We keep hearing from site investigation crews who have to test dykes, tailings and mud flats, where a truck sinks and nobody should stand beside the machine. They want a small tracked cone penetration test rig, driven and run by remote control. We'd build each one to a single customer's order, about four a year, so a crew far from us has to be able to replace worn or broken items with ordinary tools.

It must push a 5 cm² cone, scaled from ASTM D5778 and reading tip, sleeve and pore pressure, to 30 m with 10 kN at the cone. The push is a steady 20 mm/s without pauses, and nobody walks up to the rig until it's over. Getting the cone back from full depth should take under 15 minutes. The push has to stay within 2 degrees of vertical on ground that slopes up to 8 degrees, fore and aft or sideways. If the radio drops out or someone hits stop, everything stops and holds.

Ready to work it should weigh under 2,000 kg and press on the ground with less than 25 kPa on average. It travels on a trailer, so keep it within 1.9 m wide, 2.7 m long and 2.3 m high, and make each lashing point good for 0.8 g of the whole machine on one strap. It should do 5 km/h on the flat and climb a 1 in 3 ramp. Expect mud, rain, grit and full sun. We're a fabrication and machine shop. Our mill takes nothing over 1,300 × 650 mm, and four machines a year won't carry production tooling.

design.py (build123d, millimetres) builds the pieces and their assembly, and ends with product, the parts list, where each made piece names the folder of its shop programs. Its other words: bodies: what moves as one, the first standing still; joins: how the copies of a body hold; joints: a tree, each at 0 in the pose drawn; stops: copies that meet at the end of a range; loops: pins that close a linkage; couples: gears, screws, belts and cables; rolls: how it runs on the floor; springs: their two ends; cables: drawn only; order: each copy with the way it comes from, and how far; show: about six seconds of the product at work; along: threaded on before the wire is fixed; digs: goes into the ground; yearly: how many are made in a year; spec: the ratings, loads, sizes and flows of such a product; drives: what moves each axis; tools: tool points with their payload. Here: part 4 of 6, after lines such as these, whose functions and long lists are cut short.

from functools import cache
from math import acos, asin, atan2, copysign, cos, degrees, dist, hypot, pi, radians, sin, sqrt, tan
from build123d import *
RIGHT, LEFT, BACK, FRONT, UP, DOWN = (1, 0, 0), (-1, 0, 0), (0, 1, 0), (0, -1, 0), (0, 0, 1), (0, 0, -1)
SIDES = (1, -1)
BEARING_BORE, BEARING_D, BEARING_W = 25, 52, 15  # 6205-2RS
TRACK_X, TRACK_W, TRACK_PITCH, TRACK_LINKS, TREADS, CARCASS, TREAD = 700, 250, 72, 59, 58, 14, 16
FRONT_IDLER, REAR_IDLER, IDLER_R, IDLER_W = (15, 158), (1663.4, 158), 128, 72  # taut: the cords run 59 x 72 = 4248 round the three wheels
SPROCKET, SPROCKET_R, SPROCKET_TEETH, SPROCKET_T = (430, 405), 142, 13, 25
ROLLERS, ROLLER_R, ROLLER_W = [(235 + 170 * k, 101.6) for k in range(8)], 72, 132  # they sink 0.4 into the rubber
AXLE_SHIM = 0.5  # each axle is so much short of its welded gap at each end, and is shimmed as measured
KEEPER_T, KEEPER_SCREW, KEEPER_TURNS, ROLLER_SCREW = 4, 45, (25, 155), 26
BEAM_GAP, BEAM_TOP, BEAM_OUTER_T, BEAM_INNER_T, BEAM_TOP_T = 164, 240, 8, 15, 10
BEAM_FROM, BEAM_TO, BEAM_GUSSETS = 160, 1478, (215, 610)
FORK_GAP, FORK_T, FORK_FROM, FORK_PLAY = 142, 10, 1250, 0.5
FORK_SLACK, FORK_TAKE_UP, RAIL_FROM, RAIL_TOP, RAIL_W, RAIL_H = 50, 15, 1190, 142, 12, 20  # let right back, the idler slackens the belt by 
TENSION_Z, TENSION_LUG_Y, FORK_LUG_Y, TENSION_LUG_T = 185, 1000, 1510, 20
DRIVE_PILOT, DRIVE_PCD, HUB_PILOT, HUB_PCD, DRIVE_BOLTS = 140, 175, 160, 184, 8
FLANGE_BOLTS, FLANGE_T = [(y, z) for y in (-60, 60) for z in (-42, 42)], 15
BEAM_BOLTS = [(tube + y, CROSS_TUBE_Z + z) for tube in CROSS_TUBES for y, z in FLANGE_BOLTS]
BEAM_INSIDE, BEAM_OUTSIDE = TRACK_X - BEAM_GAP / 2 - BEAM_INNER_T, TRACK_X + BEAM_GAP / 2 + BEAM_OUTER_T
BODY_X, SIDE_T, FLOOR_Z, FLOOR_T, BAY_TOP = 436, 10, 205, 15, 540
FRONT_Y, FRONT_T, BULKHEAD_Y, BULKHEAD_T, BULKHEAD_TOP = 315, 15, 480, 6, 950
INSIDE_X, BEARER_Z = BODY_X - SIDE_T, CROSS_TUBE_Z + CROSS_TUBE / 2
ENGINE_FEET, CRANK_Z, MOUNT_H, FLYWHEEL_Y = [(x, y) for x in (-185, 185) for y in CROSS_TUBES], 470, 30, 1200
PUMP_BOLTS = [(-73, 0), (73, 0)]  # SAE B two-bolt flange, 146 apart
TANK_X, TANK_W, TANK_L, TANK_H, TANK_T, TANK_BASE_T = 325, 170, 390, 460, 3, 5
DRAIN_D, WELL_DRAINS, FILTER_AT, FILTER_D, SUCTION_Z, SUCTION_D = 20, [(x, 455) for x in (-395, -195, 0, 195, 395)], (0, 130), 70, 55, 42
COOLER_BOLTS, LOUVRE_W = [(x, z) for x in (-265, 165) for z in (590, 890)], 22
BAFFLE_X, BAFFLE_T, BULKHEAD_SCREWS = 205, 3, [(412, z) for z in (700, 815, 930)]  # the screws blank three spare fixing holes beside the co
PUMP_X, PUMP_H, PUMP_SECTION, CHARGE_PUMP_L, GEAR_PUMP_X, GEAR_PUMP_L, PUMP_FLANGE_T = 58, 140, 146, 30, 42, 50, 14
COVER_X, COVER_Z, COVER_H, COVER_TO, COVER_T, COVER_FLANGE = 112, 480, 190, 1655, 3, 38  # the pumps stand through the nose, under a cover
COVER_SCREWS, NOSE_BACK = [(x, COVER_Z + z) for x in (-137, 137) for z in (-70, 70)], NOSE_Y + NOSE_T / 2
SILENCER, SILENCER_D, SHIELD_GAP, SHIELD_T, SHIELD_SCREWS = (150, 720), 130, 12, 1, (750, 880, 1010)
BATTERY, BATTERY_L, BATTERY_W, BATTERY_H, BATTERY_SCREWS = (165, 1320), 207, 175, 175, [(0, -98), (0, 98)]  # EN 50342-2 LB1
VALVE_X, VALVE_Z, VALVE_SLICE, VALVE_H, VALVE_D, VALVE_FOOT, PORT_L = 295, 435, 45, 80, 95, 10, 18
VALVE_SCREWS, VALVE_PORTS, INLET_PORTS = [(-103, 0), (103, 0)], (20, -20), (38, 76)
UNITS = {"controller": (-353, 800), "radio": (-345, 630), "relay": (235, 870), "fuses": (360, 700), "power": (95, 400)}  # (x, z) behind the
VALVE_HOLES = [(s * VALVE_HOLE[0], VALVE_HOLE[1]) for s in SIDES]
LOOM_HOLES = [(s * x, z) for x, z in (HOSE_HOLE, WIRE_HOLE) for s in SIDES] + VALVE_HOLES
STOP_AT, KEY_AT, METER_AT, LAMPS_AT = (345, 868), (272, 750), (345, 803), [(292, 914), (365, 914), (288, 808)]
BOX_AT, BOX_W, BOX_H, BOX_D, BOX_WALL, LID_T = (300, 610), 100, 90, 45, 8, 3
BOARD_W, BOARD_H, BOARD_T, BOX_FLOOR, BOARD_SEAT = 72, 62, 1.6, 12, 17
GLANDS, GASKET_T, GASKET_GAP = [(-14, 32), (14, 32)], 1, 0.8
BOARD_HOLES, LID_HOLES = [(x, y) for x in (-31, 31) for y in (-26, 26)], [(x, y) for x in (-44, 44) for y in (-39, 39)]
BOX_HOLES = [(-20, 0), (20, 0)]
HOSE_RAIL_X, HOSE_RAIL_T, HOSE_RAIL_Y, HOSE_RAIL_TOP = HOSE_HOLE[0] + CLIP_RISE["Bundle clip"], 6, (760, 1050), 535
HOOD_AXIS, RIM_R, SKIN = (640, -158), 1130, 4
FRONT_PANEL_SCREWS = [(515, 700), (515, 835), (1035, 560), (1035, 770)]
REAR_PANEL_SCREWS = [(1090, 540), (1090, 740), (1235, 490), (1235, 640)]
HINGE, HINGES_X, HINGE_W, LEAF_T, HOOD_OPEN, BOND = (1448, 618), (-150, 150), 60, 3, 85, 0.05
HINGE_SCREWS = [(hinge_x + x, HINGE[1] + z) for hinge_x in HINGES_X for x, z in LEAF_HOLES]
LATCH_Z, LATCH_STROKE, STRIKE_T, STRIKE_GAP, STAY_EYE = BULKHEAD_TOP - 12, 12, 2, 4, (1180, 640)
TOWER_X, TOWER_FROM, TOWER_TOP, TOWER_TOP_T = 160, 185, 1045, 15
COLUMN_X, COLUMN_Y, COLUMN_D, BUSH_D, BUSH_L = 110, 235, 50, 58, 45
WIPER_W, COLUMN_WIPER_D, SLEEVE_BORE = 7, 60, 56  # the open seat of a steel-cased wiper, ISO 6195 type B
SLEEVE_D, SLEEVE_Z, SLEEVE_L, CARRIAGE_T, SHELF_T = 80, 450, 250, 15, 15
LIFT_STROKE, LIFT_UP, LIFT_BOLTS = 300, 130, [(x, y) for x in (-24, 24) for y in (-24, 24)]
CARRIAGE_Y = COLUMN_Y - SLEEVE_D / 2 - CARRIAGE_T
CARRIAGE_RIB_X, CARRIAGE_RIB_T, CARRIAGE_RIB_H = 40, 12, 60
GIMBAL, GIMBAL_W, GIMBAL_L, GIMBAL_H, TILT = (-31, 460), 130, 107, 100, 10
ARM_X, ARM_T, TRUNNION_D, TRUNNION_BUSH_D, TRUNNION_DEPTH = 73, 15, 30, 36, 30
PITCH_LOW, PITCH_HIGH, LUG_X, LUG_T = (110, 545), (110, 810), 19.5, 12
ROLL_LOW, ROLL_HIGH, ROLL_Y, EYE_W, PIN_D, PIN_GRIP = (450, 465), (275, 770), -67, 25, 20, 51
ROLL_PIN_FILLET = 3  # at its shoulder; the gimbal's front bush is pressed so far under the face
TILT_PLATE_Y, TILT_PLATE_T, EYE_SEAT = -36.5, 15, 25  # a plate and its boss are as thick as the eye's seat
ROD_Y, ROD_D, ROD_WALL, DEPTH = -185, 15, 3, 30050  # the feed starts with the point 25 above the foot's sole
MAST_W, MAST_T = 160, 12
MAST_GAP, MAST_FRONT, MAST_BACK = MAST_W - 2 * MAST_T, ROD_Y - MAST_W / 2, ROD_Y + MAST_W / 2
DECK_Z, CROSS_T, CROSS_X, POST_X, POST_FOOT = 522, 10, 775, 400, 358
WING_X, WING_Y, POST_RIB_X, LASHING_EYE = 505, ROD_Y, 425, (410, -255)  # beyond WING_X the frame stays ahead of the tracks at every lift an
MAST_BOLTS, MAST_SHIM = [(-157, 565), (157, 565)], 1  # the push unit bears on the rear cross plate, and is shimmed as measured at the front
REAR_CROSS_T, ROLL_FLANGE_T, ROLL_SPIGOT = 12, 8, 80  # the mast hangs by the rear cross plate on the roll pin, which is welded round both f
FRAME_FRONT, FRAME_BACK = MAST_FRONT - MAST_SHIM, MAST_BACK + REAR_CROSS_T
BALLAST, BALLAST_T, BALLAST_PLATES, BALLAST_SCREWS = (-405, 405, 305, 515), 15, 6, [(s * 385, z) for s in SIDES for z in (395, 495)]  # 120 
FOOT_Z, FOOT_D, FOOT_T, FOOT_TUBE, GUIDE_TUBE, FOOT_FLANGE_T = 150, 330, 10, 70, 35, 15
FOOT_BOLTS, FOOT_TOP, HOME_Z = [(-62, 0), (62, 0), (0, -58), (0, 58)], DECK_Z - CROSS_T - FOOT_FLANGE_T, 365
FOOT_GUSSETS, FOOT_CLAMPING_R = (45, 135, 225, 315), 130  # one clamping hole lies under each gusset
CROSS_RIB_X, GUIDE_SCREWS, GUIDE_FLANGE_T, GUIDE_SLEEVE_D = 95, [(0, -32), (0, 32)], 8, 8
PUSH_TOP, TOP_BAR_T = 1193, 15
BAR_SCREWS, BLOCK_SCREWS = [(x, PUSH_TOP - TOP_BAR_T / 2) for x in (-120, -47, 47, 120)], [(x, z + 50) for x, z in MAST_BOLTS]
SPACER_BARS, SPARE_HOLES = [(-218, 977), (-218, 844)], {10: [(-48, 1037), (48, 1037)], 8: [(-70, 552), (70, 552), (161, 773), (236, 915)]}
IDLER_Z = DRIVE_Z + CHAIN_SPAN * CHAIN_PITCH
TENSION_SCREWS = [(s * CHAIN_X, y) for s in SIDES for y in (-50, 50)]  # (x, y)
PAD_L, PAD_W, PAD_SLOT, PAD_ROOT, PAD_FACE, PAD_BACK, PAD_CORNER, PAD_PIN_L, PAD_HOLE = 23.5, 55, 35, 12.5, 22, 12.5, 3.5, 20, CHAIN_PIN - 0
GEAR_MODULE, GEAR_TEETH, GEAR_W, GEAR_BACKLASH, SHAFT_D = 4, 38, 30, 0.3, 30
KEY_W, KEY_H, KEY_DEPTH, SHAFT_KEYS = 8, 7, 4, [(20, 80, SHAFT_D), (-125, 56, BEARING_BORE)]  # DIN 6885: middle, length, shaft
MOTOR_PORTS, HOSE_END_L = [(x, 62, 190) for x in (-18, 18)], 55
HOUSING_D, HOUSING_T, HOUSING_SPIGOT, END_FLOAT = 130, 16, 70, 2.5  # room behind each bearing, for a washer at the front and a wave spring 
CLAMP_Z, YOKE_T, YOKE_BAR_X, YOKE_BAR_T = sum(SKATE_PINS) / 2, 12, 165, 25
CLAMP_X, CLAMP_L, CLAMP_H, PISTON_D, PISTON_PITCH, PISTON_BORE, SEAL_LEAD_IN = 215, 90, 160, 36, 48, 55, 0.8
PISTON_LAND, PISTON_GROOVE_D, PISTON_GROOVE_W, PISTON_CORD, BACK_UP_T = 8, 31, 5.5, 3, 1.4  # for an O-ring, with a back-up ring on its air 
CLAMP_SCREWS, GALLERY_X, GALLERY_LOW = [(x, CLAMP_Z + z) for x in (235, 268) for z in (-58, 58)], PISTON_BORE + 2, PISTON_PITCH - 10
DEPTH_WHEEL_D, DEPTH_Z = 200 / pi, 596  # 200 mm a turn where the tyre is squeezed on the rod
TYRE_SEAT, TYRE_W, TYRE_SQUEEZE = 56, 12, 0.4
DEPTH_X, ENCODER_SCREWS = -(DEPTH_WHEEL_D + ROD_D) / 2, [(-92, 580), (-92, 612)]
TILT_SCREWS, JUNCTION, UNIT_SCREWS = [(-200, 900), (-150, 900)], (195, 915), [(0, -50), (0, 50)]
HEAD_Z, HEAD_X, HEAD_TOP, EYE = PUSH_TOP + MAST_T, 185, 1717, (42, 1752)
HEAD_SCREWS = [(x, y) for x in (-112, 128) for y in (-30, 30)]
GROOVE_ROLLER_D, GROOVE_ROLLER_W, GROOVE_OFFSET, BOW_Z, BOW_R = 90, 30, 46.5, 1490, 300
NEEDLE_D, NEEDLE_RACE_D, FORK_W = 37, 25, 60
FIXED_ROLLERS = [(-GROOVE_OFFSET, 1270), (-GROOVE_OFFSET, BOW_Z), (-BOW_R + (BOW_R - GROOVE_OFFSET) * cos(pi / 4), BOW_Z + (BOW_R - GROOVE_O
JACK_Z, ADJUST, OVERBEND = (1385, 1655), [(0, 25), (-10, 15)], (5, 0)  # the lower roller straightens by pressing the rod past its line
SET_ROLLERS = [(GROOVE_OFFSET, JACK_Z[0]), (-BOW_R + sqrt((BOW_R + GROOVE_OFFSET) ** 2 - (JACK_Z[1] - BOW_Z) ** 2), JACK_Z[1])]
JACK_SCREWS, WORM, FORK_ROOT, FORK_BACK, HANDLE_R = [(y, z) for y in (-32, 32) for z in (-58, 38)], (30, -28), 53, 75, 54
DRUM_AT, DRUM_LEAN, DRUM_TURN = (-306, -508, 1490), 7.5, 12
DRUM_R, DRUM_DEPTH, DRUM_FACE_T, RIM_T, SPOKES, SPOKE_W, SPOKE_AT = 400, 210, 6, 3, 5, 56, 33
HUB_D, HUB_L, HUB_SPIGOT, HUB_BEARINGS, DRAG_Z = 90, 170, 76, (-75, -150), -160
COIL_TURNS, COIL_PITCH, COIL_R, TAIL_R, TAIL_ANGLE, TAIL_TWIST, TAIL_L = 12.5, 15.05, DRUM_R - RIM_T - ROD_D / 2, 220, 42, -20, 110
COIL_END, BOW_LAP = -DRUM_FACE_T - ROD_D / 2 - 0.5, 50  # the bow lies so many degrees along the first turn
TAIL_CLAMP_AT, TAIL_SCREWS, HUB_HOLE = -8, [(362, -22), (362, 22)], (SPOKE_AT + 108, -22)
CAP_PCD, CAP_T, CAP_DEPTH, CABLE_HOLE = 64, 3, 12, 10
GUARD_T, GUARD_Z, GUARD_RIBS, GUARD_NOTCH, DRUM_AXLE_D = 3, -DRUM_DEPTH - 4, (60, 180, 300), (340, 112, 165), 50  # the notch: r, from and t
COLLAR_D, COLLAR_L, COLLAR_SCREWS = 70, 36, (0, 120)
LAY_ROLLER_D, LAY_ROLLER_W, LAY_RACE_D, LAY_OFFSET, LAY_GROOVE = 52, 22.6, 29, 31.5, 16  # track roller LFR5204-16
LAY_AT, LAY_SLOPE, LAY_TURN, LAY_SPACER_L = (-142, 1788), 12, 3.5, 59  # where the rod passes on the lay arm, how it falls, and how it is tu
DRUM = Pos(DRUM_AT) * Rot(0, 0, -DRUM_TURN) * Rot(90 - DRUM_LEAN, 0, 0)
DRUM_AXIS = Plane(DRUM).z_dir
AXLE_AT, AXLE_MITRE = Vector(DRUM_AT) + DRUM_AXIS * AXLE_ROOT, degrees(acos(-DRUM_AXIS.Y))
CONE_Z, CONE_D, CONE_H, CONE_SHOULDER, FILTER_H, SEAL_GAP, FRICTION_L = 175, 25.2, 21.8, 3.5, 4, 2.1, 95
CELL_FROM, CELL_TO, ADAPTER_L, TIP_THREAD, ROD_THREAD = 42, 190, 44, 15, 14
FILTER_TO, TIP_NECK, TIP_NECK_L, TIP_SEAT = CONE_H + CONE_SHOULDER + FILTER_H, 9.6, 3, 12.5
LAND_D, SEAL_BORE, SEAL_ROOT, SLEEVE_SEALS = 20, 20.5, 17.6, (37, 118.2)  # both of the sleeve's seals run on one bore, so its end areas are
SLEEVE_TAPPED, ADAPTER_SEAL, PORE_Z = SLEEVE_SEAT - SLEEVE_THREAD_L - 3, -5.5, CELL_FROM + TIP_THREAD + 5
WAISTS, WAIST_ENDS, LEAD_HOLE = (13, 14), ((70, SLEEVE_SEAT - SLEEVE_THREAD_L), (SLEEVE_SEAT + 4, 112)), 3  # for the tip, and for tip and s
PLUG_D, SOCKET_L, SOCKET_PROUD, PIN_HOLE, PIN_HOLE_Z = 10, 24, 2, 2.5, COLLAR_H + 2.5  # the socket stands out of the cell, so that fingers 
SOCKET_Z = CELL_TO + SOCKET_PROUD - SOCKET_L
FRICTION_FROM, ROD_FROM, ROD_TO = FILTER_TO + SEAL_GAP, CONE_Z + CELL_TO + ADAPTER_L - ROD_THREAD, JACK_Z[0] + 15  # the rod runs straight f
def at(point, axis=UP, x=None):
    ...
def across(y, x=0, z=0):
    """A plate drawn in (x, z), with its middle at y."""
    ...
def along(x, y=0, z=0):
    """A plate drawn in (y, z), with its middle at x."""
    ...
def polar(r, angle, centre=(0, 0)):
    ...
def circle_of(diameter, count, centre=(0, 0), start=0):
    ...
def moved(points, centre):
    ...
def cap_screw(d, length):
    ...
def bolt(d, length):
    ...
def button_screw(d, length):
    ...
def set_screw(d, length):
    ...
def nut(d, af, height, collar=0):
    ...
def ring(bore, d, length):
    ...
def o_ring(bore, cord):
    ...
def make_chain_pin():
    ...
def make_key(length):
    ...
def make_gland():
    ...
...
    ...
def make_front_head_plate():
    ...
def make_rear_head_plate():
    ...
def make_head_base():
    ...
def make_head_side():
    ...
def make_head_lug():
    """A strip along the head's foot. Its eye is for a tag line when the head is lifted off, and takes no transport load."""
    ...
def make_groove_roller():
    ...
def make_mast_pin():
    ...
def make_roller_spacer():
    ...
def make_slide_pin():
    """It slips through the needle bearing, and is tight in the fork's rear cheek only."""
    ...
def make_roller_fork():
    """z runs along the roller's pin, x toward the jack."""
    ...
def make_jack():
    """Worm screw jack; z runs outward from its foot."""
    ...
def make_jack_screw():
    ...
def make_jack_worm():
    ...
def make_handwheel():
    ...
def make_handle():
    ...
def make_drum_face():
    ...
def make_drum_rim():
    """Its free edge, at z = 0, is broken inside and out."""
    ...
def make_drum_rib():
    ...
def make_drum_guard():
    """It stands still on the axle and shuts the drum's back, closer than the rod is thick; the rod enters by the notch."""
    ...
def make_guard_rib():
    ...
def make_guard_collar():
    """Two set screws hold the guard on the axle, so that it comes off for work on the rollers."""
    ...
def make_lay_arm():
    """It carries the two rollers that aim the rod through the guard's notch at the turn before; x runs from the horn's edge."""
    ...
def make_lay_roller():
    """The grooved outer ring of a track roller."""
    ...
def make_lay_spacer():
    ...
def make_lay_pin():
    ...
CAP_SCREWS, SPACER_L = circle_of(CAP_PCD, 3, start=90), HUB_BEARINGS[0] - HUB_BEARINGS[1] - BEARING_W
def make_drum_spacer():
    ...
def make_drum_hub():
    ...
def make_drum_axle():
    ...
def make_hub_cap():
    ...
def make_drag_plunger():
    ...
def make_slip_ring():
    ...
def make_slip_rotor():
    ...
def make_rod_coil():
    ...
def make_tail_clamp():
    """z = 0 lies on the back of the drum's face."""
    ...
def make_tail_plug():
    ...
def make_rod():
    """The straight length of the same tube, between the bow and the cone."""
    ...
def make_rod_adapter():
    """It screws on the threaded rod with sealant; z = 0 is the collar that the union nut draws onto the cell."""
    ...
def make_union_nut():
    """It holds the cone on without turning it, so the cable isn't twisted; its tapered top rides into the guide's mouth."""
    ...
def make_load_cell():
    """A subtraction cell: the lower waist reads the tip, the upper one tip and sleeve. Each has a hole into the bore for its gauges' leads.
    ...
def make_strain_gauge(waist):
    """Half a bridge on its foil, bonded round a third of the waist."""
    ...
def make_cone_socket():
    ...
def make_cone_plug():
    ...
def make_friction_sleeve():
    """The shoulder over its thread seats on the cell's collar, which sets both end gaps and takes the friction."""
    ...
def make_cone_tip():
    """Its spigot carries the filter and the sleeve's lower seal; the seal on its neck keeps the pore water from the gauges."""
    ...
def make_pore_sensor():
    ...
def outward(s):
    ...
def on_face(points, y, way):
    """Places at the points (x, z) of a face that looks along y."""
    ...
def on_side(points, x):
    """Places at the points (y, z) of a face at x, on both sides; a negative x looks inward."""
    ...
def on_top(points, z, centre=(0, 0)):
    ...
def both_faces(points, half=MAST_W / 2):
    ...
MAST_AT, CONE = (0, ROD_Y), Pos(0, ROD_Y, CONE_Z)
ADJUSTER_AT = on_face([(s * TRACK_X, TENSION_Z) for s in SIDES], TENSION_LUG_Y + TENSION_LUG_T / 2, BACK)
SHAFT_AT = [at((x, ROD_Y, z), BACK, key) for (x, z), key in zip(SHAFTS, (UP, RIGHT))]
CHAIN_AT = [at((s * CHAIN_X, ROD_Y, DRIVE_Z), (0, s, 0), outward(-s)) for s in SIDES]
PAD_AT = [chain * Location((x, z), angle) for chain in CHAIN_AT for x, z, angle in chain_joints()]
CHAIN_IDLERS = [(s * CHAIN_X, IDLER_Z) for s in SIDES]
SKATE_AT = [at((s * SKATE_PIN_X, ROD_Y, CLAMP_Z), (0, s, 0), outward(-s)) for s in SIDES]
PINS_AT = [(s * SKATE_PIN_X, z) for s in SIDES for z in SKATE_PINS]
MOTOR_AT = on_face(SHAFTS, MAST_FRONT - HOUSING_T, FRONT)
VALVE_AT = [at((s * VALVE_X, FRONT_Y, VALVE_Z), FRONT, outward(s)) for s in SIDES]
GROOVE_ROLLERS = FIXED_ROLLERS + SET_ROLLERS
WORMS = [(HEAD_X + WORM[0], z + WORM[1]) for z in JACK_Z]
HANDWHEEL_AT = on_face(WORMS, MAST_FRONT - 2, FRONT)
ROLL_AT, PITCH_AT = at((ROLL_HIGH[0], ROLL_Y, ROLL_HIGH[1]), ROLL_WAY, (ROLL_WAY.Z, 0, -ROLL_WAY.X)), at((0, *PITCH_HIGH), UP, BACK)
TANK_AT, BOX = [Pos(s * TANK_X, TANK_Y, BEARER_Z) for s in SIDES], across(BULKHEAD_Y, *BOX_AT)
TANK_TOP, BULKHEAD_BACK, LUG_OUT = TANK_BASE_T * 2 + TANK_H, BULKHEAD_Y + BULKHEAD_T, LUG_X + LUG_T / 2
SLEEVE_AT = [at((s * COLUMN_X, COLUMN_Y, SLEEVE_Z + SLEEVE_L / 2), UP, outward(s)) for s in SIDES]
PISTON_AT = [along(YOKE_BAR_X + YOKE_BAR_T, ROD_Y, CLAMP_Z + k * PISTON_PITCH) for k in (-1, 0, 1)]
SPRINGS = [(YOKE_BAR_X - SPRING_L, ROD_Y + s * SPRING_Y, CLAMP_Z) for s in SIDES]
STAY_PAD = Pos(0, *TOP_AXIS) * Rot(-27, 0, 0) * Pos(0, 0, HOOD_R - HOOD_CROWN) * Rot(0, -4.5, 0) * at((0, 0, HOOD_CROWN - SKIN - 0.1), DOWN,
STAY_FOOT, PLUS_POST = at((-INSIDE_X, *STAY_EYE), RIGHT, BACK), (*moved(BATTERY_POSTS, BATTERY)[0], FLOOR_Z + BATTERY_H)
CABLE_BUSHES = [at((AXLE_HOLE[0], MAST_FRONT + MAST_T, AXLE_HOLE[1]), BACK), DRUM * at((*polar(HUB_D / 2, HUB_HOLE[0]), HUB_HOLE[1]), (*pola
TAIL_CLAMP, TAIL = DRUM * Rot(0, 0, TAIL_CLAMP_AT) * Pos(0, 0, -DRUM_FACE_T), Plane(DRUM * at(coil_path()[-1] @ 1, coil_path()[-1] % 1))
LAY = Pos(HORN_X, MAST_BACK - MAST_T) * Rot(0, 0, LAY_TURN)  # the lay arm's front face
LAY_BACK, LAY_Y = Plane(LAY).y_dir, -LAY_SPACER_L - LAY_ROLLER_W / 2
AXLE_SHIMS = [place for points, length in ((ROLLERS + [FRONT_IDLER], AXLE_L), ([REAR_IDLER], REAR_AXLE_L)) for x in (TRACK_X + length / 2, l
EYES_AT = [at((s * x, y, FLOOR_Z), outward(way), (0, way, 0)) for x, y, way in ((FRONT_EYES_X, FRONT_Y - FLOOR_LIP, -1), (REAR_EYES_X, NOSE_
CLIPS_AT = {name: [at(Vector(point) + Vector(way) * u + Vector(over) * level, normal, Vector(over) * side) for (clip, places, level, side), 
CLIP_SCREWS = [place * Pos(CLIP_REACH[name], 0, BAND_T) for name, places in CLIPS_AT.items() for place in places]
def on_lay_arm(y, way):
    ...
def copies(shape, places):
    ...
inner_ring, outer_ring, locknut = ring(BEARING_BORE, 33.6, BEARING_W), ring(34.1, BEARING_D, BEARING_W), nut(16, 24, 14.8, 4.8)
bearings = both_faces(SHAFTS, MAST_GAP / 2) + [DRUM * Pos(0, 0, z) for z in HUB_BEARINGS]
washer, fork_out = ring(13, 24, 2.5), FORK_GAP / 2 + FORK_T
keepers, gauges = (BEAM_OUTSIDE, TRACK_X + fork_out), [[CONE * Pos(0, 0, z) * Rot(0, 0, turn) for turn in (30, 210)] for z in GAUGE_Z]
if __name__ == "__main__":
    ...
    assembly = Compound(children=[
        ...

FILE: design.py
        *copies(make_tower_rib(), [along(s * (TOWER_X - 8)) for s in SIDES]),  # Tower rib
        Pos(0, 0, TOWER_TOP + TOWER_TOP_T / 2) * make_tower_top(),  # Tower top-1
        *copies(make_tower_cheek(), [along(s * (TOWER_X + 4)) for s in SIDES]),  # Tower cheek
        *copies(make_chassis_eye(), EYES_AT),  # Chassis eye
        *copies(make_hose_rail(), [along(s * (HOSE_RAIL_X + HOSE_RAIL_T / 2)) for s in SIDES]),  # Hose rail
        along(BAFFLE_X) * make_air_baffle(),  # Air baffle-1
        *copies(button_screw(6, 10), on_face(BULKHEAD_SCREWS, BULKHEAD_Y, FRONT)),  # Blanking screw

        *copies(make_track(), [along(s * TRACK_X) for s in SIDES]),  # Track
        *copies(make_outer_beam(), [along(s * (BEAM_OUTSIDE - BEAM_OUTER_T / 2)) for s in SIDES]),  # Outer beam
        *copies(make_inner_beam(), [along(s * (BEAM_INSIDE + BEAM_INNER_T / 2)) for s in SIDES]),  # Inner beam
        *copies(make_beam_top(), [Pos(s * TRACK_X, 0, BEAM_TOP - BEAM_TOP_T / 2) for s in SIDES]),  # Beam top
        *copies(make_beam_gusset(), [at((s * (BEAM_INSIDE + BEAM_INNER_T), y, BEAM_TOP), (0, -s, 0), outward(s)) for s in SIDES for y in BEAM_GUSSETS]),  # Beam gusset
        *copies(make_tension_lug(), [across(TENSION_LUG_Y, s * TRACK_X) for s in SIDES]),  # Tension lug
        *copies(make_fork_cheek(), [along(s * TRACK_X + t * (FORK_GAP + FORK_T) / 2) for s in SIDES for t in SIDES]),  # Fork cheek
        *copies(make_fork_rail(), [Pos(s * TRACK_X + t * (BEAM_GAP - RAIL_W) / 2) for s in SIDES for t in SIDES]),  # Fork rail
        *copies(make_fork_lug(), [across(FORK_LUG_Y, s * TRACK_X) for s in SIDES]),  # Fork lug
        *copies(make_track_adjuster(), ADJUSTER_AT),  # Track adjuster
        *copies(make_adjuster_ram(), ADJUSTER_AT),  # Adjuster ram
        *copies(bolt(12, 40), [p * Pos(0, 0, ADJUSTER_RAM_END + TENSION_LUG_T) for p in ADJUSTER_AT]),  # Fork bolt
        *copies(nut(20, 30, 10), on_face([(s * TRACK_X, TENSION_Z) for s in SIDES], TENSION_LUG_Y - TENSION_LUG_T / 2, FRONT)),  # Tension nut
        *copies(make_track_roller(), on_side(ROLLERS, TRACK_X)),  # Track roller
        *copies(make_roller_axle(), on_side(ROLLERS, TRACK_X)),  # Roller axle
        *copies(make_idler(), on_side([FRONT_IDLER, REAR_IDLER], TRACK_X)),  # Idler
        *copies(make_front_axle(), on_side([FRONT_IDLER], TRACK_X)),  # Front axle
        *copies(make_rear_axle(), on_side([REAR_IDLER], TRACK_X)),  # Rear axle
        *copies(ring(13, 37, AXLE_SHIM), AXLE_SHIMS),  # Axle shim
        *copies(inner_ring, bearings),  # Inner ring
        *copies(outer_ring, bearings),  # Outer ring
        *copies(make_roller_keeper(), [along(s * (BEAM_OUTSIDE + KEEPER_T / 2), *p) for s in SIDES for p in ROLLERS]),  # Roller keeper
        *copies(make_keeper(), [along(s * (x + KEEPER_T / 2), *p) * Rot(0, 0, turn) for x, p, turn in zip(keepers, (FRONT_IDLER, REAR_IDLER), KEEPER_TURNS) for s in SIDES]),  # Keeper
        *copies(cap_screw(6, 10), on_side(ROLLER_SCREWS, BEAM_OUTSIDE + KEEPER_T)),  # Roller screw
        *copies(cap_screw(8, 12), [place for x, p in zip(keepers, KEEPER_SCREWS) for place in on_side([p], x + KEEPER_T)]),  # Keeper screw
        *copies(bolt(12, 30), on_side(ROLLERS, keepers[0] + KEEPER_T) + on_side([FRONT_IDLER], keepers[0] + KEEPER_T) + on_side([REAR_IDLER], keepers[1] + KEEPER_T)),  # Outer axle bolt
        *copies(bolt(12, 30), on_side(ROLLERS, -BEAM_INSIDE) + on_side([FRONT_IDLER], -BEAM_INSIDE) + on_side([REAR_IDLER], fork_out - TRACK_X)),  # Inner axle bolt
        *copies(make_drive_case(), on_side([SPROCKET], BEAM_INSIDE + BEAM_INNER_T)),  # Travel motor
        *copies(make_drive_hub(), on_side([SPROCKET], BEAM_INSIDE + BEAM_INNER_T)),  # Travel hub
        *copies(cap_screw(10, 30), on_side(circle_of(DRIVE_PCD, DRIVE_BOLTS, SPROCKET), -BEAM_INSIDE)),  # Travel screw
        *copies(make_sprocket(), [along(s * TRACK_X, *SPROCKET) for s in SIDES]),  # Sprocket
        *copies(cap_screw(10, 40), on_side(circle_of(HUB_PCD, DRIVE_BOLTS, SPROCKET), TRACK_X + SPROCKET_T / 2)),  # Sprocket screw
        *copies(washer, on_side(BEAM_BOLTS, FLANGE_T - BEAM_INSIDE)),  # Flange washer
        *copies(bolt(12, 30), on_side(BEAM_BOLTS, FLANGE_T + 2.5 - BEAM_INSIDE)),  # Flange bolt

        across(BULKHEAD_BACK) * make_cooler(),  # Cooler-1
        *copies(bolt(8, 20), on_face(COOLER_BOLTS, BULKHEAD_Y, FRONT)),  # Cooler bolt
        *copies(make_engine_mount(), on_top(ENGINE_FEET, BEARER_Z)),  # Engine mount
        Pos(0, FLYWHEEL_Y, CRANK_Z) * make_engine(),  # Engine-1
        *copies(bolt(10, 25), on_top(ENGINE_FEET, BEARER_Z + MOUNT_H + 12)),  # Engine bolt
        across(SHIELD_SCREWS[1], *SILENCER) * make_heat_shield(),  # Heat shield-1
        *copies(cap_screw(6, 10), on_top([(SILENCER[0], y) for y in SHIELD_SCREWS], SHIELD_Z + SHIELD_T)),  # Shield screw
        at((0, FLYWHEEL_Y, CRANK_Z), BACK, RIGHT) * make_pump(),  # Pump-1
        *copies(cap_screw(12, 35), on_face(moved(PUMP_BOLTS, (0, CRANK_Z)), FLYWHEEL_Y + PUMP_FLANGE_T, BACK)),  # Pump screw
        *copies(make_pump_cover(), [Pos(0, 0, COVER_Z) * Rot(0, turn, 0) for turn in (0, 180)]),  # Pump cover
        *copies(make_cover_plate(), [Pos(0, 0, COVER_Z + s * (COVER_H + COVER_T) / 2) for s in SIDES]),  # Cover plate
        *copies(button_screw(6, 10), on_face(COVER_SCREWS, NOSE_BACK + COVER_T, BACK)),  # Cover screw
        *copies(make_clip("Bundle clip"), CLIPS_AT["Bundle clip"]),  # Bundle clip
        *copies(make_clip("Loom clip"), CLIPS_AT["Loom clip"]),  # Loom clip
        *copies(make_clip("Drain clip"), CLIPS_AT["Drain clip"]),  # Drain clip
        *copies(make_clip("Hose clip"), CLIPS_AT["Hose clip"]),  # Hose clip
        *copies(make_clip("Lead clip"), CLIPS_AT["Lead clip"]),  # Lead clip
        *copies(make_clip("Exhaust clamp"), CLIPS_AT["Exhaust clamp"]),  # Exhaust clamp
        *copies(cap_screw(6, 8), CLIP_SCREWS),  # Clip screw
        *copies(make_tank_base(), [t * Pos(0, 0, TANK_BASE_T / 2) for t in TANK_AT]),  # Tank base
        *copies(make_tank_wall(), [TANK_AT[k] * Pos(0, 0, TANK_BASE_T) * Rot(0, 0, a) for k, a in ((0, 0), (1, 0), (1, 180))]),  # Tank wall
        TANK_AT[0] * Pos(0, 0, TANK_BASE_T) * Rot(0, 0, 180) * make_suction_wall(),  # Suction wall-1
        TANK_AT[0] * at((0, TANK_L / 2, TANK_BASE_T + SUCTION_Z), BACK) * make_suction_port(),  # Suction port-1
        TANK_AT[0] * Pos(0, 0, TANK_TOP - TANK_BASE_T / 2) * make_filter_top(),  # Filter top-1
        TANK_AT[0] * Pos(*FILTER_AT, TANK_TOP) * make_return_filter(),  # Return filter-1
        TANK_AT[1] * Pos(0, 0, TANK_TOP - TANK_BASE_T / 2) * make_tank_top(),  # Tank top-1
        *copies(make_drain_plug(), [t * at((0, 0, 0), DOWN) for t in TANK_AT]),  # Drain plug
        *copies(make_filler(), [t * Pos(*FILLER, TANK_TOP) for t in TANK_AT]),  # Filler
        *copies(make_tank_port(TANK_H - 20), [TANK_AT[1] * p for p in on_top(DIP_TUBES, TANK_TOP)] + [TANK_AT[0] * Pos(*CLAMP_DRAIN, TANK_TOP)]),  # Dip tube
        *copies(cap_screw(8, 16), [t * p for t in TANK_AT for p in on_top(TANK_SCREWS, TANK_BASE_T)]),  # Tank screw
        Pos(*BATTERY, FLOOR_Z) * make_battery(),  # Battery-1
        Pos(PLUS_POST) * make_battery_fuse(),  # Battery fuse-1

        Pos(*BATTERY, FLOOR_Z + 2.5) * make_battery_tray(),  # Battery tray-1
        Pos(*BATTERY, FLOOR_Z + BATTERY_H + 2.5) * make_battery_bar(),  # Battery bar-1
        *copies(cap_screw(8, 190), on_top(BATTERY_SCREWS, FLOOR_Z + BATTERY_H + 5, BATTERY)),  # Battery screw
        *copies(make_valve_bank(), VALVE_AT),  # Valve bank
        *copies(cap_screw(8, 20), [bank * p for bank in VALVE_AT for p in on_top(VALVE_SCREWS, VALVE_FOOT)]),  # Valve screw
        *copies(make_unit(136, 45), on_face([UNITS["controller"]], BULKHEAD_BACK, BACK)),  # Controller
        *copies(make_unit(100, 35), on_face([UNITS["radio"]], BULKHEAD_BACK, BACK)),  # Radio
        *copies(make_unit(56, 50), on_face([UNITS["relay"]], BULKHEAD_BACK, BACK)),  # Safety relay
        *copies(make_unit(80, 50), on_face([UNITS["fuses"]], BULKHEAD_BACK, BACK)),  # Fuse box
        *copies(make_unit(100, 50), on_face([UNITS["power"]], BULKHEAD_BACK, BACK)),  # Relay box
        *copies(cap_screw(6, 10), on_face([p for c in UNITS.values() for p in moved(UNIT_SCREWS, c)], BULKHEAD_BACK + 4, BACK)),  # Unit screw
        *copies(make_grommet(BULKHEAD_T), on_face(LOOM_HOLES, BULKHEAD_Y + BULKHEAD_T / 2, FRONT)),  # Grommet
        *copies(make_grommet(SIDE_T), on_side([SPROCKET], BODY_X - SIDE_T / 2)),  # Hose grommet
        *copies(make_grommet(FRONT_T), on_face(VALVE_HOLES, FRONT_Y + FRONT_T / 2, FRONT)),  # Valve grommet
        across(BULKHEAD_Y, *STOP_AT) * make_panel_part(22, 40, 32, 45),  # Stop button-1
        across(BULKHEAD_Y, *KEY_AT) * make_panel_part(22, 20, 20, 45),  # Key switch-1
        *copies(make_panel_part(22, 20, 12, 35), on_face(LAMPS_AT, BULKHEAD_Y, FRONT)),  # Lamp
        across(BULKHEAD_Y, *METER_AT) * make_panel_part(52, 50, 10, 45),  # Hour meter-1
        *copies(make_panel_nut(22), on_face([STOP_AT, KEY_AT, *LAMPS_AT], BULKHEAD_BACK, BACK)),  # Panel nut
        *copies(make_panel_nut(52), on_face([METER_AT], BULKHEAD_BACK, BACK)),  # Meter nut
        Pos(60, 290, TOWER_TOP + TOWER_TOP_T) * make_antenna(),  # Antenna-1
        BOX * make_converter_box(),  # Converter box-1
        BOX * Pos(0, 0, BOARD_SEAT) * make_converter_board(),  # Converter board-1
        *copies(ring(3.2, 6, BOARD_SEAT - BOX_FLOOR), [BOX * p for p in on_top(BOARD_HOLES, BOX_FLOOR)]),  # Board spacer
        *copies(cap_screw(3, 12), [BOX * p for p in on_top(BOARD_HOLES, BOARD_SEAT + BOARD_T)]),  # Board screw
        BOX * Pos(0, 0, BOX_D + GASKET_GAP / 2) * make_converter_gasket(),  # Converter gasket-1
        BOX * Pos(0, 0, BOX_D + GASKET_GAP + LID_T / 2) * make_converter_lid(),  # Converter lid-1
        *copies(cap_screw(4, 10), [BOX * p for p in on_top(LID_HOLES, BOX_D + GASKET_GAP + LID_T)]),  # Lid screw
        *copies(make_gland(), [BOX * at((u, -BOX_H / 2, w), FRONT) for u, w in GLANDS]),  # Gland
        *copies(cap_screw(5, 12), on_face(moved(BOX_HOLES, BOX_AT), BULKHEAD_BACK, BACK)),  # Box screw

        Pos() * make_hood(),  # Hood-1
        along(0) * make_hood_strike(),  # Hood strike-1
        *copies(make_hinge_leaf(), [along(x, *HINGE) for x in HINGES_X]),  # Hinge leaf
        *copies(make_hinge_flap(), [along(x, *HINGE) for x in HINGES_X]),  # Hinge flap
        *copies(button_screw(6, 10), on_face(HINGE_SCREWS, NOSE_BACK + LEAF_T, BACK)),  # Hinge screw
        across(BULKHEAD_Y, 0, LATCH_Z) * make_hood_latch(),  # Hood latch-1
        across(BULKHEAD_Y, 0, LATCH_Z) * make_latch_pin(),  # Latch pin-1
        STAY_PAD * make_stay_end(30),  # Stay pad-1
        STAY_FOOT * make_stay_end(14, 6),  # Stay eye-1
        along(BODY_X) * make_right_front_panel(),  # Right front panel-1
        along(BODY_X) * make_right_rear_panel(),  # Right rear panel-1
        along(-BODY_X) * make_left_front_panel(),  # Left front panel-1
        along(-BODY_X) * make_left_rear_panel(),  # Left rear panel-1
        *copies(ring(6, 12, GASKET_T), on_side(FRONT_PANEL_SCREWS + REAR_PANEL_SCREWS, BODY_X + SKIN)),  # Panel washer
        *copies(button_screw(6, 12), on_side(FRONT_PANEL_SCREWS + REAR_PANEL_SCREWS, BODY_X + SKIN + GASKET_GAP)),  # Panel screw

        *copies(make_column(), [Pos(s * COLUMN_X, COLUMN_Y, FLOOR_Z) for s in SIDES]),  # Column
        *copies(bolt(16, 40), [at((s * COLUMN_X, COLUMN_Y, FLOOR_Z - FLOOR_T), DOWN) for s in SIDES]),  # Column bolt
        Pos(0, COLUMN_Y, TOWER_TOP) * make_lift_barrel(),  # Lift barrel-1
        Pos(0, COLUMN_Y, SLEEVE_Z + SHELF_T) * make_lift_rod(),  # Lift ram-1
        *copies(cap_screw(8, 30), on_top(LIFT_BOLTS, TOWER_TOP + TOWER_TOP_T, (0, COLUMN_Y))),  # Lift screw
        at((0, COLUMN_Y, SLEEVE_Z), DOWN) * bolt(16, 40),  # Ram bolt-1
        across(CARRIAGE_Y + CARRIAGE_T / 2) * make_carriage_plate(),  # Carriage plate-1
        *copies(make_carriage_rib(), [along(s * CARRIAGE_RIB_X) for s in SIDES]),  # Carriage rib
        *copies(make_sleeve(), SLEEVE_AT),  # Sleeve
        *copies(make_grease_nipple(), [p * at((SLEEVE_D / 2, 0, 0), RIGHT) for p in SLEEVE_AT] + [at((0, GIMBAL[0], GIMBAL[1] - GIMBAL_H / 2), DOWN)]),  # Grease nipple
        *copies(make_bush(), [Pos(s * COLUMN_X, COLUMN_Y, SLEEVE_Z + z) for z in (SLEEVE_L - WIPER_W - BUSH_L, WIPER_W) for s in SIDES] + [at((0, GIMBAL[0] + s * GIMBAL_L / 2 + sunk, GIMBAL[1]), (0, -s, 0)) for s, sunk in zip(SIDES, (0, ROLL_PIN_FILLET))]),  # Bush
        *copies(make_wiper(COLUMN_D, COLUMN_WIPER_D), [p * at((0, 0, t * SLEEVE_L / 2), (0, 0, -t)) for t in SIDES for p in SLEEVE_AT]),  # Column wiper
        Pos(0, COLUMN_Y, SLEEVE_Z + SHELF_T / 2) * make_lift_shelf(),  # Lift shelf-1
        *copies(make_mount_arm(), [along(s * ARM_X) for s in SIDES]),  # Mount arm
        *copies(make_upper_lug(), [along(s * LUG_X) for s in SIDES]),  # Upper lug
        *copies(make_trunnion_bush(), on_side([GIMBAL], ARM_X - ARM_T / 2)),  # Trunnion bush
        at((0, *GIMBAL), BACK, RIGHT) * make_gimbal(),  # Gimbal-1
        *copies(make_trunnion(), on_side([GIMBAL], GIMBAL_W / 2 - TRUNNION_DEPTH)),  # Trunnion
        across(TILT_PLATE_Y) * make_tilt_plate(),  # Tilt plate-1
        *copies(make_lower_lug(), [along(s * LUG_X) for s in SIDES]),  # Lower lug
        across(TILT_PLATE_Y - TILT_PLATE_T / 2, *ROLL_HIGH) * make_tilt_boss(),  # Tilt boss-1
        at((ROLL_LOW[0], FRAME_BACK, ROLL_LOW[1]), BACK) * make_pin_boss(),  # Pin boss-1
        PITCH_AT * make_barrel(40, PITCH_STROKE),  # Pitch barrel-1
        PITCH_AT * make_ram(40, PITCH_STROKE, PITCH_L),  # Pitch ram-1
        ROLL_AT * make_barrel(32, ROLL_STROKE),  # Roll barrel-1
        ROLL_AT * make_ram(32, ROLL_STROKE, ROLL_L),  # Roll ram-1
        *copies(make_cylinder_pin(), [along(PIN_GRIP - LUG_OUT, *p) for p in (PITCH_HIGH, PITCH_LOW)] + on_face([ROLL_HIGH], TILT_PLATE_Y + TILT_PLATE_T / 2 - PIN_GRIP, FRONT) + on_face([ROLL_LOW], MAST_BACK + PIN_GRIP, BACK)),  # Cylinder pin
        *copies(locknut, [at((-LUG_OUT, *p), LEFT) for p in (PITCH_HIGH, PITCH_LOW)] + on_face([ROLL_HIGH], TILT_PLATE_Y + TILT_PLATE_T / 2, BACK) + on_face([ROLL_LOW], MAST_BACK, FRONT)),  # Cylinder nut
        at((0, FRAME_BACK, GIMBAL[1]), BACK) * make_roll_pin(),  # Roll pin-1
        across(FRAME_BACK + ROLL_FLANGE_T + GIMBAL_L + 6, 0, GIMBAL[1]) * make_roll_retainer(),  # Roll retainer-1
        at((0, FRAME_BACK + ROLL_FLANGE_T + GIMBAL_L + 11, GIMBAL[1]), BACK) * bolt(16, 35),  # Retainer bolt-1

        across(FRAME_FRONT - CROSS_T / 2) * make_front_cross_plate(),  # Front cross plate-1
        across(MAST_BACK + REAR_CROSS_T / 2) * make_rear_cross_plate(),  # Rear cross plate-1
        Pos(*MAST_AT, DECK_Z - CROSS_T / 2) * make_deck(),  # Deck-1
        *copies(make_cross_rib(), [along(s * CROSS_RIB_X) for s in SIDES]),  # Cross rib
        *copies(make_end_rib(), [along(s * (WING_X - CROSS_T / 2)) for s in SIDES]),  # End rib
        *copies(make_wing_plate(), [at((0, WING_Y, 0), (0, -s, 0), outward(s)) for s in SIDES]),  # Wing plate
        *copies(make_post_rib(), [along(s * POST_RIB_X) for s in SIDES]),  # Post rib
        across(LASHING_EYE[1], LASHING_EYE[0], DECK_Z) * make_lashing_eye(),  # Lashing eye-1
        *copies(make_ballast_plate(), [across(FRAME_FRONT - CROSS_T - BALLAST_T * (k + 0.5)) for k in range(BALLAST_PLATES)]),  # Ballast plate
        *copies(cap_screw(10, 100), on_face(BALLAST_SCREWS, FRAME_FRONT - CROSS_T - BALLAST_T * BALLAST_PLATES, FRONT)),  # Ballast screw
        *copies(make_post(), [Pos(s * POST_X, ROD_Y, POST_FOOT + CROSS_T) for s in SIDES]),  # Post
        *copies(make_post_foot(), [Pos(s * POST_X, ROD_Y, POST_FOOT + CROSS_T / 2) for s in SIDES]),  # Post foot
        Pos(*MAST_AT, FOOT_Z + FOOT_T / 2) * make_foot_plate(),  # Foot plate-1
        Pos(*MAST_AT, FOOT_TUBE_Z) * make_foot_tube(),  # Foot tube-1
        Pos(*MAST_AT, FOOT_Z) * make_guide_mouth(),  # Guide mouth-1
        Pos(*MAST_AT, GUIDE_TUBE_Z) * make_guide_tube(),  # Guide tube-1
        Pos(*MAST_AT, FOOT_TOP + FOOT_FLANGE_T / 2) * make_foot_flange(),  # Foot flange-1
        *copies(make_foot_gusset(), [Pos(*MAST_AT) * Rot(0, 0, angle) * Rot(90, 0, 0) for angle in FOOT_GUSSETS]),  # Foot gusset
        *copies(cap_screw(12, 25), on_top(FOOT_BOLTS, DECK_Z, MAST_AT)),  # Foot screw
        Pos(*MAST_AT, DECK_Z) * make_rod_guide(),  # Rod guide-1
        Pos(*MAST_AT, DECK_Z - CROSS_T) * make_wiper(ROD_D, WIPER_SEAT),  # Rod wiper-1
        *copies(ring(6.2, GUIDE_SLEEVE_D, GUIDE_FLANGE_T), on_top(GUIDE_SCREWS, DECK_Z, MAST_AT)),  # Guide sleeve
        *copies(cap_screw(6, 16), on_top(GUIDE_SCREWS, DECK_Z + GUIDE_FLANGE_T, MAST_AT)),  # Guide screw
        at((0, ROD_Y + 14, HOME_Z), BACK) * make_home_switch(),  # Home switch-1

        across(MAST_FRONT + MAST_T / 2) * make_front_push_plate(),  # Front push plate-1
        across(MAST_BACK - MAST_T / 2) * make_rear_push_plate(),  # Rear push plate-1
        Pos(*MAST_AT, PUSH_TOP) * make_top_bar(),  # Top bar-1
        *copies(make_corner_block(), [Pos(x, ROD_Y, DECK_Z) for x, _ in MAST_BOLTS]),  # Corner block
        *copies(make_spacer_bar(), on_face(SPACER_BARS, ROD_Y, FRONT)),  # Spacer bar
        *copies(cap_screw(8, 25), both_faces(BAR_SCREWS + BLOCK_SCREWS)),  # Bar screw
        *copies(cap_screw(12, 30), both_faces(CLAMP_SCREWS + SPACER_BARS)),  # Plate screw
        *copies(ring(17, 50, MAST_SHIM), on_face(MAST_BOLTS, MAST_FRONT, FRONT)),  # Mast shim
        *copies(bolt(16, 45), on_face(MAST_BOLTS, FRAME_FRONT - CROSS_T, FRONT) + on_face(MAST_BOLTS, FRAME_BACK, BACK)),  # Mast bolt
        *copies(make_bearing_housing(), both_faces(SHAFTS)),  # Bearing housing
        *copies(ring(42, BEARING_D - 0.1, END_FLOAT), on_face(SHAFTS, ROD_Y - MAST_GAP / 2 - BEARING_W, FRONT)),  # Support washer
        *copies(make_wave_spring(), on_face(SHAFTS, ROD_Y + MAST_GAP / 2 + BEARING_W, BACK)),  # Wave washer
        *copies(washer, on_face(SHAFT_BOLTS, MAST_FRONT - HOUSING_T - 14, FRONT) + on_face(SHAFT_BOLTS, MAST_BACK + HOUSING_T, BACK)),  # Housing washer
        *copies(bolt(12, 30), on_face(SHAFT_BOLTS, MAST_BACK + HOUSING_T + 2.5, BACK)),  # Housing bolt
        *copies(make_drive_shaft(), SHAFT_AT),  # Drive shaft
        *copies(make_key(SHAFT_KEYS[0][1]), [p * at((SHAFT_D / 2 - KEY_DEPTH, 0, SHAFT_KEYS[0][0]), RIGHT, UP) for p in SHAFT_AT]),  # Gear key
        *copies(make_key(SHAFT_KEYS[1][1]), [p * at((BEARING_BORE / 2 - KEY_DEPTH, 0, SHAFT_KEYS[1][0]), RIGHT, UP) for p in SHAFT_AT]),  # Motor key
        *copies(make_drive_sprocket(), SHAFT_AT),  # Drive sprocket
        *copies(make_gear(), [p * Pos(0, 0, 30) for p in SHAFT_AT]),  # Gear
        *copies(make_feed_motor(), MOTOR_AT),  # Feed motor
        *copies(make_hose_end(), [motor * at(p, BACK, RIGHT) for motor in MOTOR_AT for p in MOTOR_PORTS]),  # Hose end
        *copies(make_feed_output(), [p * at((0, 0, -MAST_W / 2 - HOUSING_T), DOWN, RIGHT) for p in SHAFT_AT]),  # Feed output
        *copies(bolt(12, 45), on_face(SHAFT_BOLTS, MAST_FRONT - HOUSING_T - 16.5, FRONT)),  # Motor bolt
        *copies(make_idler_sprocket(), on_face(CHAIN_IDLERS, ROD_Y, FRONT)),  # Idler sprocket
        *copies(make_idler_race(), on_face(CHAIN_IDLERS, ROD_Y, FRONT)),  # Idler race
        *copies(make_tension_block(), [across(ROD_Y + y, x, IDLER_Z - 18) for x, y in TENSION_SCREWS]),  # Tension block
        *copies(cap_screw(8, 60), on_top(TENSION_SCREWS, PUSH_TOP, MAST_AT)),  # Tension screw
        *copies(make_chain(), CHAIN_AT),  # Chain
        *copies(make_pad(), PAD_AT),  # Pad
        *copies(make_chain_pin(), [p * Pos(0, 0, z) for p in PAD_AT for z in (-PAD_W / 2, PAD_W / 2 - PAD_PIN_L)]),  # Pad pin
        *copies(make_skate(), SKATE_AT),  # Skate
        *copies(make_backing_chain(), SKATE_AT),  # Backing chain
        *copies(make_skate_pin(), on_face(PINS_AT, ROD_Y, FRONT)),  # Skate pin
        *copies(make_circlip(), both_faces(PINS_AT, CLIP_Y + 0.05)),  # Circlip
        *copies(make_skate_spacer(), both_faces(PINS_AT[2:], PAD_W / 2)),  # Skate spacer
        *copies(make_yoke_spacer(), both_faces(PINS_AT[:2], PAD_W / 2)),  # Yoke spacer
        *copies(make_yoke_plate(), [across(ROD_Y + s * (MAST_GAP - YOKE_T - 1) / 2, 0, CLAMP_Z) for s in SIDES]),  # Yoke plate
        along(YOKE_BAR_X + YOKE_BAR_T / 2, ROD_Y, CLAMP_Z) * make_yoke_bar(),  # Yoke bar-1
        Pos(CLAMP_X, ROD_Y, CLAMP_Z) * make_clamp_block(),  # Clamp block-1
        *copies(make_clamp_spring(), [at(p, RIGHT) for p in SPRINGS]),  # Clamp spring
        *copies(make_spring_screw(), [at(p, LEFT) for p in SPRINGS]),  # Spring screw
        *copies(make_piston(), PISTON_AT),  # Piston
        *copies(cap_screw(8, 35), [at((YOKE_BAR_X, ROD_Y, CLAMP_Z + k * PISTON_PITCH), LEFT) for k in (-1, 0, 1)]),  # Piston screw
        *copies(o_ring(PISTON_GROOVE_D, PISTON_CORD), [p * Pos(0, 0, PISTON_GROOVE_Z + (BACK_UP_T + PISTON_GROOVE_W) / 2) for p in PISTON_AT]),  # Piston seal
        *copies(ring(PISTON_GROOVE_D, PISTON_D, BACK_UP_T), [p * Pos(0, 0, PISTON_GROOVE_Z) for p in PISTON_AT]),  # Back-up ring
        Pos(CLAMP_X + GALLERY_X, ROD_Y, CLAMP_Z + CLAMP_H / 2) * make_gauge(),  # Gauge-1
        along(CLAMP_X + CLAMP_L, ROD_Y, CLAMP_Z) * make_port(),  # Clamp port-1
        across(MAST_BACK - MAST_T, DEPTH_X, DEPTH_Z) * make_encoder(),  # Encoder-1
        across(MAST_BACK - MAST_T, DEPTH_X, DEPTH_Z) * make_encoder_shaft(),  # Encoder shaft-1
        *copies(cap_screw(6, 20), on_face(ENCODER_SCREWS, MAST_BACK, BACK)),  # Encoder screw
        at((DEPTH_X, ROD_Y, DEPTH_Z), BACK, RIGHT) * make_depth_wheel(),  # Depth wheel-1
        at((DEPTH_X, ROD_Y - TYRE_W / 2, DEPTH_Z), BACK) * ring(TYRE_SEAT - 1.5, DEPTH_WHEEL_D + 2 * TYRE_SQUEEZE, TYRE_W),  # Depth tyre-1
        at((DEPTH_X - 11, ROD_Y + 12, DEPTH_Z), LEFT) * set_screw(4, 6),  # Wheel screw-1
        at((TILT_SCREWS[0][0] + 25, MAST_BACK, TILT_SCREWS[0][1]), BACK, RIGHT) * make_tilt_sensor(),  # Tilt sensor-1
        *copies(cap_screw(6, 16), on_face(TILT_SCREWS, MAST_BACK + 5, BACK)),  # Sensor screw
        *copies(make_unit(46, 36), on_face([JUNCTION], MAST_BACK, BACK)),  # Junction box
        *copies(cap_screw(6, 10), on_face(moved(UNIT_SCREWS, JUNCTION), MAST_BACK + 4, BACK)),  # Junction screw

        Pos(*MAST_AT, HEAD_Z - MAST_T / 2) * make_head_base(),  # Head base-1
        across(MAST_FRONT + MAST_T / 2) * make_front_head_plate(),  # Front head plate-1
        across(MAST_BACK - MAST_T / 2) * make_rear_head_plate(),  # Rear head plate-1
        along(HEAD_X - MAST_T / 2, ROD_Y) * make_head_side(),  # Head side-1
        *copies(make_head_lug(), [across(ROD_Y + s * (MAST_W + MAST_T) / 2) for s in SIDES]),  # Head lug
        *copies(cap_screw(10, 25), on_top(HEAD_SCREWS, HEAD_Z, MAST_AT)),  # Head screw
        *copies(make_groove_roller(), on_face(GROOVE_ROLLERS, ROD_Y, FRONT)),  # Groove roller
        *copies(ring(PIN_D, NEEDLE_RACE_D, GROOVE_ROLLER_W), on_face(GROOVE_ROLLERS, ROD_Y + GROOVE_ROLLER_W / 2, FRONT)),  # Needle race
        *copies(ring(NEEDLE_RACE_D + 0.1, NEEDLE_D, GROOVE_ROLLER_W), on_face(GROOVE_ROLLERS, ROD_Y + GROOVE_ROLLER_W / 2, FRONT)),  # Needle ring
        *copies(make_roller_spacer(), both_faces(FIXED_ROLLERS, GROOVE_ROLLER_W / 2)),  # Roller spacer

        *copies(make_mast_pin(), on_face(CHAIN_IDLERS + FIXED_ROLLERS, MAST_FRONT, FRONT)),  # Mast pin
        *copies(locknut, on_face(CHAIN_IDLERS + FIXED_ROLLERS, MAST_BACK, BACK)),  # Pin nut
        *copies(make_roller_fork(), on_face(SET_ROLLERS, ROD_Y, FRONT)),  # Roller fork
        *copies(make_slide_pin(), on_face(SET_ROLLERS, ROD_Y, BACK)),  # Slide pin
        *copies(make_jack(), [along(HEAD_X, ROD_Y, z) for z in JACK_Z]),  # Jack
        *copies(make_jack_screw(), [along(x + FORK_BACK, ROD_Y, z) for x, z in SET_ROLLERS]),  # Jack spindle
        *copies(make_jack_worm(), on_face(WORMS, ROD_Y, BACK)),  # Jack worm
        *copies(cap_screw(8, 20), [along(HEAD_X + 10, *p) for z in JACK_Z for p in moved(JACK_SCREWS, (ROD_Y, z))]),  # Jack screw
        *copies(make_handwheel(), HANDWHEEL_AT),  # Handwheel
        *copies(make_handle(), [p * Pos(0, -HANDLE_R, 26) for p in HANDWHEEL_AT]),  # Handle
        *copies(set_screw(5, 10), [p * at((0, 15, 5), BACK) for p in HANDWHEEL_AT]),  # Handwheel screw

        at(DRUM_AT, DRUM_AXIS, DRUM_AXIS * cos(radians(AXLE_MITRE)) - Vector(FRONT)) * make_drum_axle(),  # Drum axle-1
        DRUM * Pos(0, 0, GUARD_Z - GUARD_T / 2) * make_drum_guard(),  # Drum guard-1
        *copies(make_guard_rib(), [DRUM * Rot(0, 0, angle) * Rot(90, 0, 0) for angle in GUARD_RIBS]),  # Guard rib
        DRUM * Pos(0, 0, GUARD_Z) * make_guard_collar(),  # Guard collar-1
        *copies(set_screw(8, 12), [DRUM * at((*polar(DRUM_AXLE_D / 2 + 12, angle), GUARD_Z + COLLAR_L / 2), (*polar(1, angle), 0)) for angle in COLLAR_SCREWS]),  # Guard screw
        LAY * across(MAST_T / 2) * make_lay_arm(),  # Lay arm-1
        *copies(make_lay_spacer(), on_lay_arm(-LAY_SPACER_L, BACK)),  # Lay spacer
        *copies(ring(PIN_D, LAY_RACE_D, LAY_ROLLER_W), on_lay_arm(-LAY_SPACER_L, FRONT)),  # Lay race
        *copies(make_lay_roller(), on_lay_arm(LAY_Y, FRONT)),  # Lay roller
        *copies(make_lay_pin(), on_lay_arm(-LAY_SPACER_L - LAY_ROLLER_W, FRONT)),  # Lay pin
        *copies(locknut, on_lay_arm(MAST_T, BACK)),  # Lay nut
        DRUM * Pos(0, 0, -DRUM_FACE_T / 2) * make_drum_face(),  # Drum face-1
        DRUM * Pos(0, 0, -DRUM_DEPTH) * make_drum_rim(),  # Drum rim-1
        DRUM * make_drum_hub(),  # Drum hub-1
        DRUM * Pos(0, 0, HUB_BEARINGS[1] + BEARING_W) * make_drum_spacer(),  # Drum spacer-1
        *copies(make_drum_rib(), [DRUM * Rot(0, 0, SPOKE_AT + 360 * k / SPOKES) * Rot(90, 0, 0) for k in range(SPOKES)]),  # Drum rib
        DRUM * Pos(0, 0, HUB_BEARINGS[0] + BEARING_W) * nut(20, 30, 10),  # Axle nut-1
        DRUM * Pos(0, 0, HUB_BEARINGS[0] + BEARING_W + 16) * make_slip_ring(),  # Slip ring-1
        DRUM * Pos(0, 0, HUB_BEARINGS[0] + BEARING_W + 16) * make_slip_rotor(),  # Slip rotor-1
        DRUM * make_hub_cap(),  # Hub cap-1
        *copies(button_screw(6, 10), [DRUM * p for p in on_top(CAP_SCREWS, CAP_T)]),  # Hub screw
        *copies(make_cable_bush(), CABLE_BUSHES),  # Cable bush
        DRUM * at((0, 0, DRAG_Z), FRONT) * make_drag_plunger(),  # Drag plunger-1
        DRUM * make_rod_coil(),  # Rod coil-1
        TAIL_CLAMP * make_tail_clamp(),  # Tail clamp-1
        *copies(button_screw(6, 20), [TAIL_CLAMP * p for p in on_top(TAIL_SCREWS, DRUM_FACE_T)]),  # Tail screw
        TAIL_CLAMP * at((COIL_R - ROD_D / 2 - 30, 0, COIL_END + DRUM_FACE_T), LEFT) * set_screw(8, 30),  # Tail set screw-1
        Location(TAIL) * make_tail_plug(),  # Tail plug-1

        Pos(*MAST_AT, ROD_FROM) * make_rod(),  # Rod-1
        CONE * Pos(0, 0, CELL_TO) * make_rod_adapter(),  # Rod adapter-1
        CONE * Pos(0, 0, CELL_TO) * make_union_nut(),  # Union nut-1
        CONE * make_load_cell(),  # Load cell-1
        *copies(make_strain_gauge(WAISTS[0]), gauges[0]),  # Tip gauge
        *copies(make_strain_gauge(WAISTS[1]), gauges[1]),  # Sleeve gauge
        CONE * Pos(0, 0, SOCKET_Z) * make_cone_socket(),  # Cone socket-1
        CONE * Pos(0, 0, SOCKET_Z + SOCKET_L) * make_cone_plug(),  # Cone plug-1
        CONE * make_friction_sleeve(),  # Friction sleeve-1
        CONE * make_cone_tip(),  # Cone tip-1
        CONE * Pos(0, 0, FILTER_TO - FILTER_H) * ring(LAND_D, CONE_D, FILTER_H),  # Filter-1
        CONE * Pos(0, 0, PORE_Z) * make_pore_sensor(),  # Pore sensor-1
        CONE * Pos(0, 0, FILTER_TO + SEAL_GAP / 2) * o_ring(LAND_D, 2.5),  # Lower seal-1
